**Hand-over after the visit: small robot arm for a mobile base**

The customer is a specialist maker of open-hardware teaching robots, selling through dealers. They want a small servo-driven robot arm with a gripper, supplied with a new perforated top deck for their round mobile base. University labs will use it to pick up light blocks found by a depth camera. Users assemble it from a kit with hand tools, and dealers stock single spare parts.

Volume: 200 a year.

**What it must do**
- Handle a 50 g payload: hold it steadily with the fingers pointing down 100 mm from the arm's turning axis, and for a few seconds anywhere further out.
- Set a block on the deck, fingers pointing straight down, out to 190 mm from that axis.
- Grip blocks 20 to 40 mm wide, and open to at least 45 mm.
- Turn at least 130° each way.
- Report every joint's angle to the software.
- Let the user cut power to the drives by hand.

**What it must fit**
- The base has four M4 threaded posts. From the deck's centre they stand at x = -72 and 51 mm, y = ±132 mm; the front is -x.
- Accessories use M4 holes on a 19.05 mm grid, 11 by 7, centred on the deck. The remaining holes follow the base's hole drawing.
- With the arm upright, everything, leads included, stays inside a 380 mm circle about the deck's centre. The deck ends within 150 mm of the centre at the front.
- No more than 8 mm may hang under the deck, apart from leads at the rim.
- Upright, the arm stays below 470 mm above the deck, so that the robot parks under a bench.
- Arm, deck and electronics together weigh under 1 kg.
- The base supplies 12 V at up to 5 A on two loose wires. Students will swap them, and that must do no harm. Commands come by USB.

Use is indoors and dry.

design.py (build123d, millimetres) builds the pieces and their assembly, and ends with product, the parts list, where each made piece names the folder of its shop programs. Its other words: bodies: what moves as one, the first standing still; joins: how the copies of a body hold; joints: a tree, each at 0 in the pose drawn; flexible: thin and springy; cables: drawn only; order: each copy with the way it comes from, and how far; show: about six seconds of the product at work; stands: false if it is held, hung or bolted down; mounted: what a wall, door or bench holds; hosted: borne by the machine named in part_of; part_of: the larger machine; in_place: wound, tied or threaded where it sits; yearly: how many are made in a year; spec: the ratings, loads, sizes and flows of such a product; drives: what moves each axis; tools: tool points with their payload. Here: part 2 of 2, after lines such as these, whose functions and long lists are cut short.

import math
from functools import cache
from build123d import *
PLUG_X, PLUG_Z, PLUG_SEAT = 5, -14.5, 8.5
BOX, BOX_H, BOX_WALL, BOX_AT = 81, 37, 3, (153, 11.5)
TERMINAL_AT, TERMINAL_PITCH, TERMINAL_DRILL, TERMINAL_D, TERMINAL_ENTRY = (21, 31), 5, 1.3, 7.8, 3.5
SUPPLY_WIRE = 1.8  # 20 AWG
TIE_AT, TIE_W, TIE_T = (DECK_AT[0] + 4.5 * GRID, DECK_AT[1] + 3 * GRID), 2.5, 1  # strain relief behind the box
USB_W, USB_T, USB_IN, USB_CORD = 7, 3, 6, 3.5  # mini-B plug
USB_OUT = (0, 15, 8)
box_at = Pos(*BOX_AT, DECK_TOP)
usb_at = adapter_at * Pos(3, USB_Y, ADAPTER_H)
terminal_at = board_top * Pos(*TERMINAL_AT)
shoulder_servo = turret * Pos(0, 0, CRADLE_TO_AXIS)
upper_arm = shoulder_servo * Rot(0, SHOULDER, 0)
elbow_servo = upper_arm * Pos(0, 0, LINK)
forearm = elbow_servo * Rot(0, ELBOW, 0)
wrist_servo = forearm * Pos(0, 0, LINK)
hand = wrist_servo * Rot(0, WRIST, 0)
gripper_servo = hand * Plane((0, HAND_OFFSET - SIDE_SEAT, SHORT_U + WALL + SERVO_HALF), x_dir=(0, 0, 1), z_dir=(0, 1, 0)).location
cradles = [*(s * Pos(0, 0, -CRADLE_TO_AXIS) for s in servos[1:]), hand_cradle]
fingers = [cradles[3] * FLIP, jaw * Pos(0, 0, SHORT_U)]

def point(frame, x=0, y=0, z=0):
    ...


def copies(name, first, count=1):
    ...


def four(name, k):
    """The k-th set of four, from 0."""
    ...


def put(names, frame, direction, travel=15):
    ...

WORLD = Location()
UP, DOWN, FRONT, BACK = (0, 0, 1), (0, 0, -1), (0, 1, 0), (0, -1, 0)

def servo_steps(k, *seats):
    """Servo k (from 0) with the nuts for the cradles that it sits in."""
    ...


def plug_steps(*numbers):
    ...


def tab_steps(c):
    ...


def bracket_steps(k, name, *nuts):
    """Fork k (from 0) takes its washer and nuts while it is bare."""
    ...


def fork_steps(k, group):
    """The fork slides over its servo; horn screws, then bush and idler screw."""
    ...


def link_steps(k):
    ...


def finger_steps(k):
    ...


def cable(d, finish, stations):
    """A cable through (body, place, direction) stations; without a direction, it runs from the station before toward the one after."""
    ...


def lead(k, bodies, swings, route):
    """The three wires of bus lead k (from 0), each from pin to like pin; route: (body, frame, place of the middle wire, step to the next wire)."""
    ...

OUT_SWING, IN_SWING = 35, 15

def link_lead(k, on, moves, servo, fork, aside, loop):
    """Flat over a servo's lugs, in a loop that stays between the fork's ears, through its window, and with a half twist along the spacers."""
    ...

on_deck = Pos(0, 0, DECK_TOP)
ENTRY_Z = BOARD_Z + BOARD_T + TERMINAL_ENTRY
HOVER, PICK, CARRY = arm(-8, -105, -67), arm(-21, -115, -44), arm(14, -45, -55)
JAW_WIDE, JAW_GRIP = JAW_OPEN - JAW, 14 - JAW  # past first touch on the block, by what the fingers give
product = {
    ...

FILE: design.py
    # Rails
    #   12 V, 5 A: from the mobile base by the red and green wires to the terminal and its 5 A fuse, then through a 3 A fuse and the bus switch to the three sockets.
    #   5 V, 0.1 A: the board's regulator, for the processor. The serial adapter lives on its USB lead, from the host's computer.
    # Each servo holds its motor (1.5 A at stall), driver and potentiometer, and takes ground, 12 V and data from the bus:
    #   lead 1 controller to yaw, 2 yaw to shoulder, 3 shoulder to elbow, 4 elbow to wrist, 5 wrist to gripper.
    # The arm at work draws up to about 2.1 A, through plugs rated 3 A. The supply caps starting peaks at 5 A; a stalled servo cuts its own torque,
    #   and a jam of three servos or a chafed lead opens the 3 A fuse. Swapped supply wires draw no current.
    # There is no brake, fan or stop button; the slide switch on the board cuts all five drives, and a red lamp shows that they are live.
    # Leads 3 and 4 are 200 mm long, and keep 12 mm of slack with their joints folded right back.
    # The USB lead and the supply wires go on into the host, and end here under the deck's rim
    "cables": [
        *lead(0, ("base", "base"), (None, None), [("base", on_deck, at, step) for at, step in (
            ((159.5, 33.5, 28), (0, -2.2, 0)), ((150, 30, 37.5), (0.5, -1.5, 0)), ((134, 25, 41), (0.5, -1.5, 0)), ((113, 22, 39.5), (0.5, -1.5, 0)),
            ((95, 21, 27), (0.5, -1.7, -0.5)), ((74, 18, 13), (0.5, -1.8, -0.5)), ((48, 11, 4.5), (0.3, -1.8, 0)), ((22, PLUG_X, 7), (0, -2.2, 0)))]),
        *lead(1, ("base", "turret"), (None, IN_SWING), [
            ("base", on_deck, (7, -5, 8), (0, -2.2, 0)), ("base", on_deck, (-6, -4.5, 9), (0.3, -1.9, 0)), ("base", on_deck, (-16.5, -12, 13), (1.4, -1.3, 0)),
            ("base", on_deck, (-23, -25, 16), (2, -0.4, 0)), ("base", on_deck, (-23, -39, 17), (1.9, 0.7, 0)), ("base", on_deck, (-14.5, -50, 22), (1.3, 1.5, 0.8)),
            ("base", on_deck, (-3, -53, 35), (2.5, 1.5, -1)), ("base", on_deck, (3, -48, 52), (4.5, 0, -1)),
            ("turret", shoulder_servo, (-2, -36, -30), (3, 0, -1)), ("turret", shoulder_servo, (-2.5, -24.5, -25.5), (2, 0, 0))]),
        *link_lead(2, "turret", "upper arm", shoulder_servo, upper_arm, 1, [
            ((26, -14, -21.5), (-0.3, 0, 1.6)), ((34, -8, -18), (-0.9, 0, 1.3)), ((40.5, -1, -10), (-1.4, 0, 0.8)), ((41, 9, -1), (-1.6, 0, -0.2)),
            ((33, 14, 9), (-1.2, 0, -1.1)), ((22.5, 7, 17), (-0.6, 0, -1.5)), ((11, -5, 24), (-1.5, 0, -1))]),
        *link_lead(3, "upper arm", "forearm", elbow_servo, forearm, -2, [
            ((25.5, -15, -19), (-0.7, 0, 1.5)), ((32.5, -10, -12), (-1.3, 0, 0.9)), ((37.5, -3, -2), (-1.6, 0, 0.2)), ((37, 3.5, 7.5), (-1.4, 0, -0.8)),
            ((29.5, 5, 15), (-0.8, 0, -1.4)), ((18.5, 0, 19), (-0.5, 0, -1.6)), ((6, -6, 23.5), (-0.5, 0, -1.6))]),
        *lead(4, ("forearm", "hand"), (OUT_SWING, None), [
            ("forearm", wrist_servo, (14, -22.5, -23), (0.5, 0.3, 1.5)), ("forearm", wrist_servo, (18, -29, -18), (-0.6, 0.9, 1.2)), ("forearm", wrist_servo, (15.5, -32, -8), (0, 1.6, 0)),
            ("forearm", wrist_servo, (6, -32, -7), (0, 1.6, 0)),
            ("forearm", wrist_servo, (-3, -30, -18), (0.8, 1, -0.8)), ("hand", wrist_servo, (-14.5, -28, -29), (1.2, 0, -1.8)), ("hand", wrist_servo, (-24, -20, -34), (0, -0.8, -2)),
            ("hand", gripper_servo, (-12, -33, -5), (0, -1.6, 0)), ("hand", gripper_servo, (0, -33, -4), (0.6, -1.4, 0.7)), ("hand", gripper_servo, (5, -27, -12), (2, -0.4, 0.4))]),
        cable(USB_CORD, "#6b675c rubber", [("base", point(usb_at, *USB_OUT), FRONT), *(("base", point(on_deck, *p)) for p in (
            (152, 81, 46), (171, 104, 29), (189, 125, 12), (198, 136, -1), (199, 138, -10)))]),
        *(cable(SUPPLY_WIRE, finish, [("base", point(terminal_at, side * TERMINAL_PITCH / 2, 0, TERMINAL_ENTRY), FRONT), ("base", point(box_at, TERMINAL_AT[0] + side * TERMINAL_PITCH / 2, BOX / 2 - 1, ENTRY_Z)),
                                      *(("base", point(on_deck, TIE_AT[0] + side * SUPPLY_WIRE / 2 + x, TIE_AT[1] + y, z)) for x, y, z in ((-1.5, -9, 7.5), (0, 0, SUPPLY_WIRE / 2))),
                                      *(("base", point(on_deck, *p)) for p in path)])
          for finish, side, path in (("#c8323c rubber", 1, ((188, 77, 6), (204, 81, 15), (208, 93, 18), (199, 112, 14), (182, 133, 6), (177, 145, -1), (177, 148, -10))),
                                     ("#2f8a4c rubber", -1, ((185, 78, 5), (200, 86, 13), (200, 100, 13), (193, 118, 8), (185, 136, 3.5), (183, 143, -3), (183, 144, -10))))),
    ],
    "order": [
        {"put": ["Deck-1"]},
        put(copies("Deck screw", 1, 4), WORLD, UP),
        # the yaw servo's sockets will face the deck, so leads 1 and 2 go into it first, and come out only with the pedestal off
        {"group": "pedestal", "steps": [
            *servo_steps(0), *plug_steps(2, 3),
            put(copies("Plate nut", 1, 6)[::2], WORLD, BACK), put(copies("Plate nut", 1, 6)[1::2], WORLD, FRONT),
            put(["Base plate-1"], WORLD, UP), put(copies("Plate screw", 1, 4), WORLD, UP), put(copies("Sunk plate screw", 1, 2), WORLD, UP),
            put(four("Standoff", 0), WORLD, DOWN, 55), put(four("Standoff screw", 0), WORLD, UP),
            put(["Cradle-1"], WORLD, UP), put(four("Horn screw", 0), WORLD, UP)]},
        put(["@pedestal"], WORLD, UP, 30), put(four("Standoff screw", 1), WORLD, DOWN),
        put(["Controller box-1"], WORLD, UP, 30), put(copies("Box screw", 1, 2), WORLD, UP, 50), put(copies("Box nut", 1, 2), WORLD, DOWN),
        {"group": "controller", "steps": [{"put": ["Controller board-1"]}, put([*copies("Bus socket", 1, 3), "Serial header-1", "Power terminal-1"], WORLD, UP)]},
        put(["@controller"], WORLD, UP, 40), put(four("Board screw", 0), WORLD, UP, 40),
        {"group": "shoulder servo", "steps": servo_steps(1, 0)}, put(["@shoulder servo"], cradles[0], UP, 20), *tab_steps(0),
        {"group": "upper link", "steps": link_steps(0)}, *fork_steps(0, "@upper link"),
        {"group": "elbow servo", "steps": servo_steps(2, 1)}, put(["@elbow servo"], cradles[1], UP, 20), *tab_steps(1),
        {"group": "fore link", "steps": link_steps(1)}, *fork_steps(1, "@fore link"),
        {"group": "wrist servo", "steps": servo_steps(3, 2)}, put(["@wrist servo"], cradles[2], UP, 20), *tab_steps(2),
        # lead 4 goes in here, since the wrist's fork covers its plug while the wrist is bent
        *plug_steps(7, 8),
        {"group": "wrist fork", "steps": [*bracket_steps(2, "Short bracket-1", *four("Wrist nut", 0)), put(["Cradle-5"], hand, UP), put(four("Wrist screw", 0), hand, UP)]},
        *fork_steps(2, "@wrist fork"),
        {"group": "gripper servo", "steps": servo_steps(4, 3, 4)}, put(["@gripper servo"], hand, UP, 20), *tab_steps(4),
        {"group": "fixed finger", "steps": [{"put": ["Cradle-4"]}, put(four("Finger nut", 0), fingers[0], DOWN, 8), *finger_steps(0)]},
        put(["@fixed finger"], cradles[3], DOWN, 30), *tab_steps(3),
        {"group": "swinging finger", "steps": [*bracket_steps(3, "Short bracket-2", *four("Finger nut", 1)), *finger_steps(1)]}, *fork_steps(3, "@swinging finger"),
        # the other plugs go in last, and come out again with nothing else undone
        put(["Bus plug-1"], WORLD, UP, 30), *plug_steps(4, 5, 6, 9, 10),
        put(["Serial adapter-1"], WORLD, UP, 30), put(["USB plug-1"], WORLD, UP), {"put": ["Cable tie-1"], "in_place": "tied"},
    ],
    "show": [
        {"move": {"yaw": 125, **HOVER, "gripper": JAW_WIDE}, "seconds": 1.4},
        {"move": PICK, "seconds": 0.6},
        {"move": {"gripper": JAW_GRIP}, "seconds": 0.4},
        {"move": HOVER, "seconds": 0.4},
        {"move": {"yaw": 0, **CARRY}, "seconds": 1.2},
        {"move": {"yaw": -125, **HOVER}, "seconds": 1.2},
        {"move": PICK, "seconds": 0.5},
        {"move": {"gripper": JAW_WIDE}, "seconds": 0.4},
        {"move": HOVER, "seconds": 0.4},
        {"move": {"yaw": 0, "shoulder": 0, "elbow": 0, "wrist": 0, "gripper": 0}, "seconds": 1.4},
    ],
    "spec": {"grams": 845, "volts": 12, "watts": 60},
    "stands": False,
    "mounted": ["Deck-1"],
    "part_of": "TurtleBot mobile base",
}
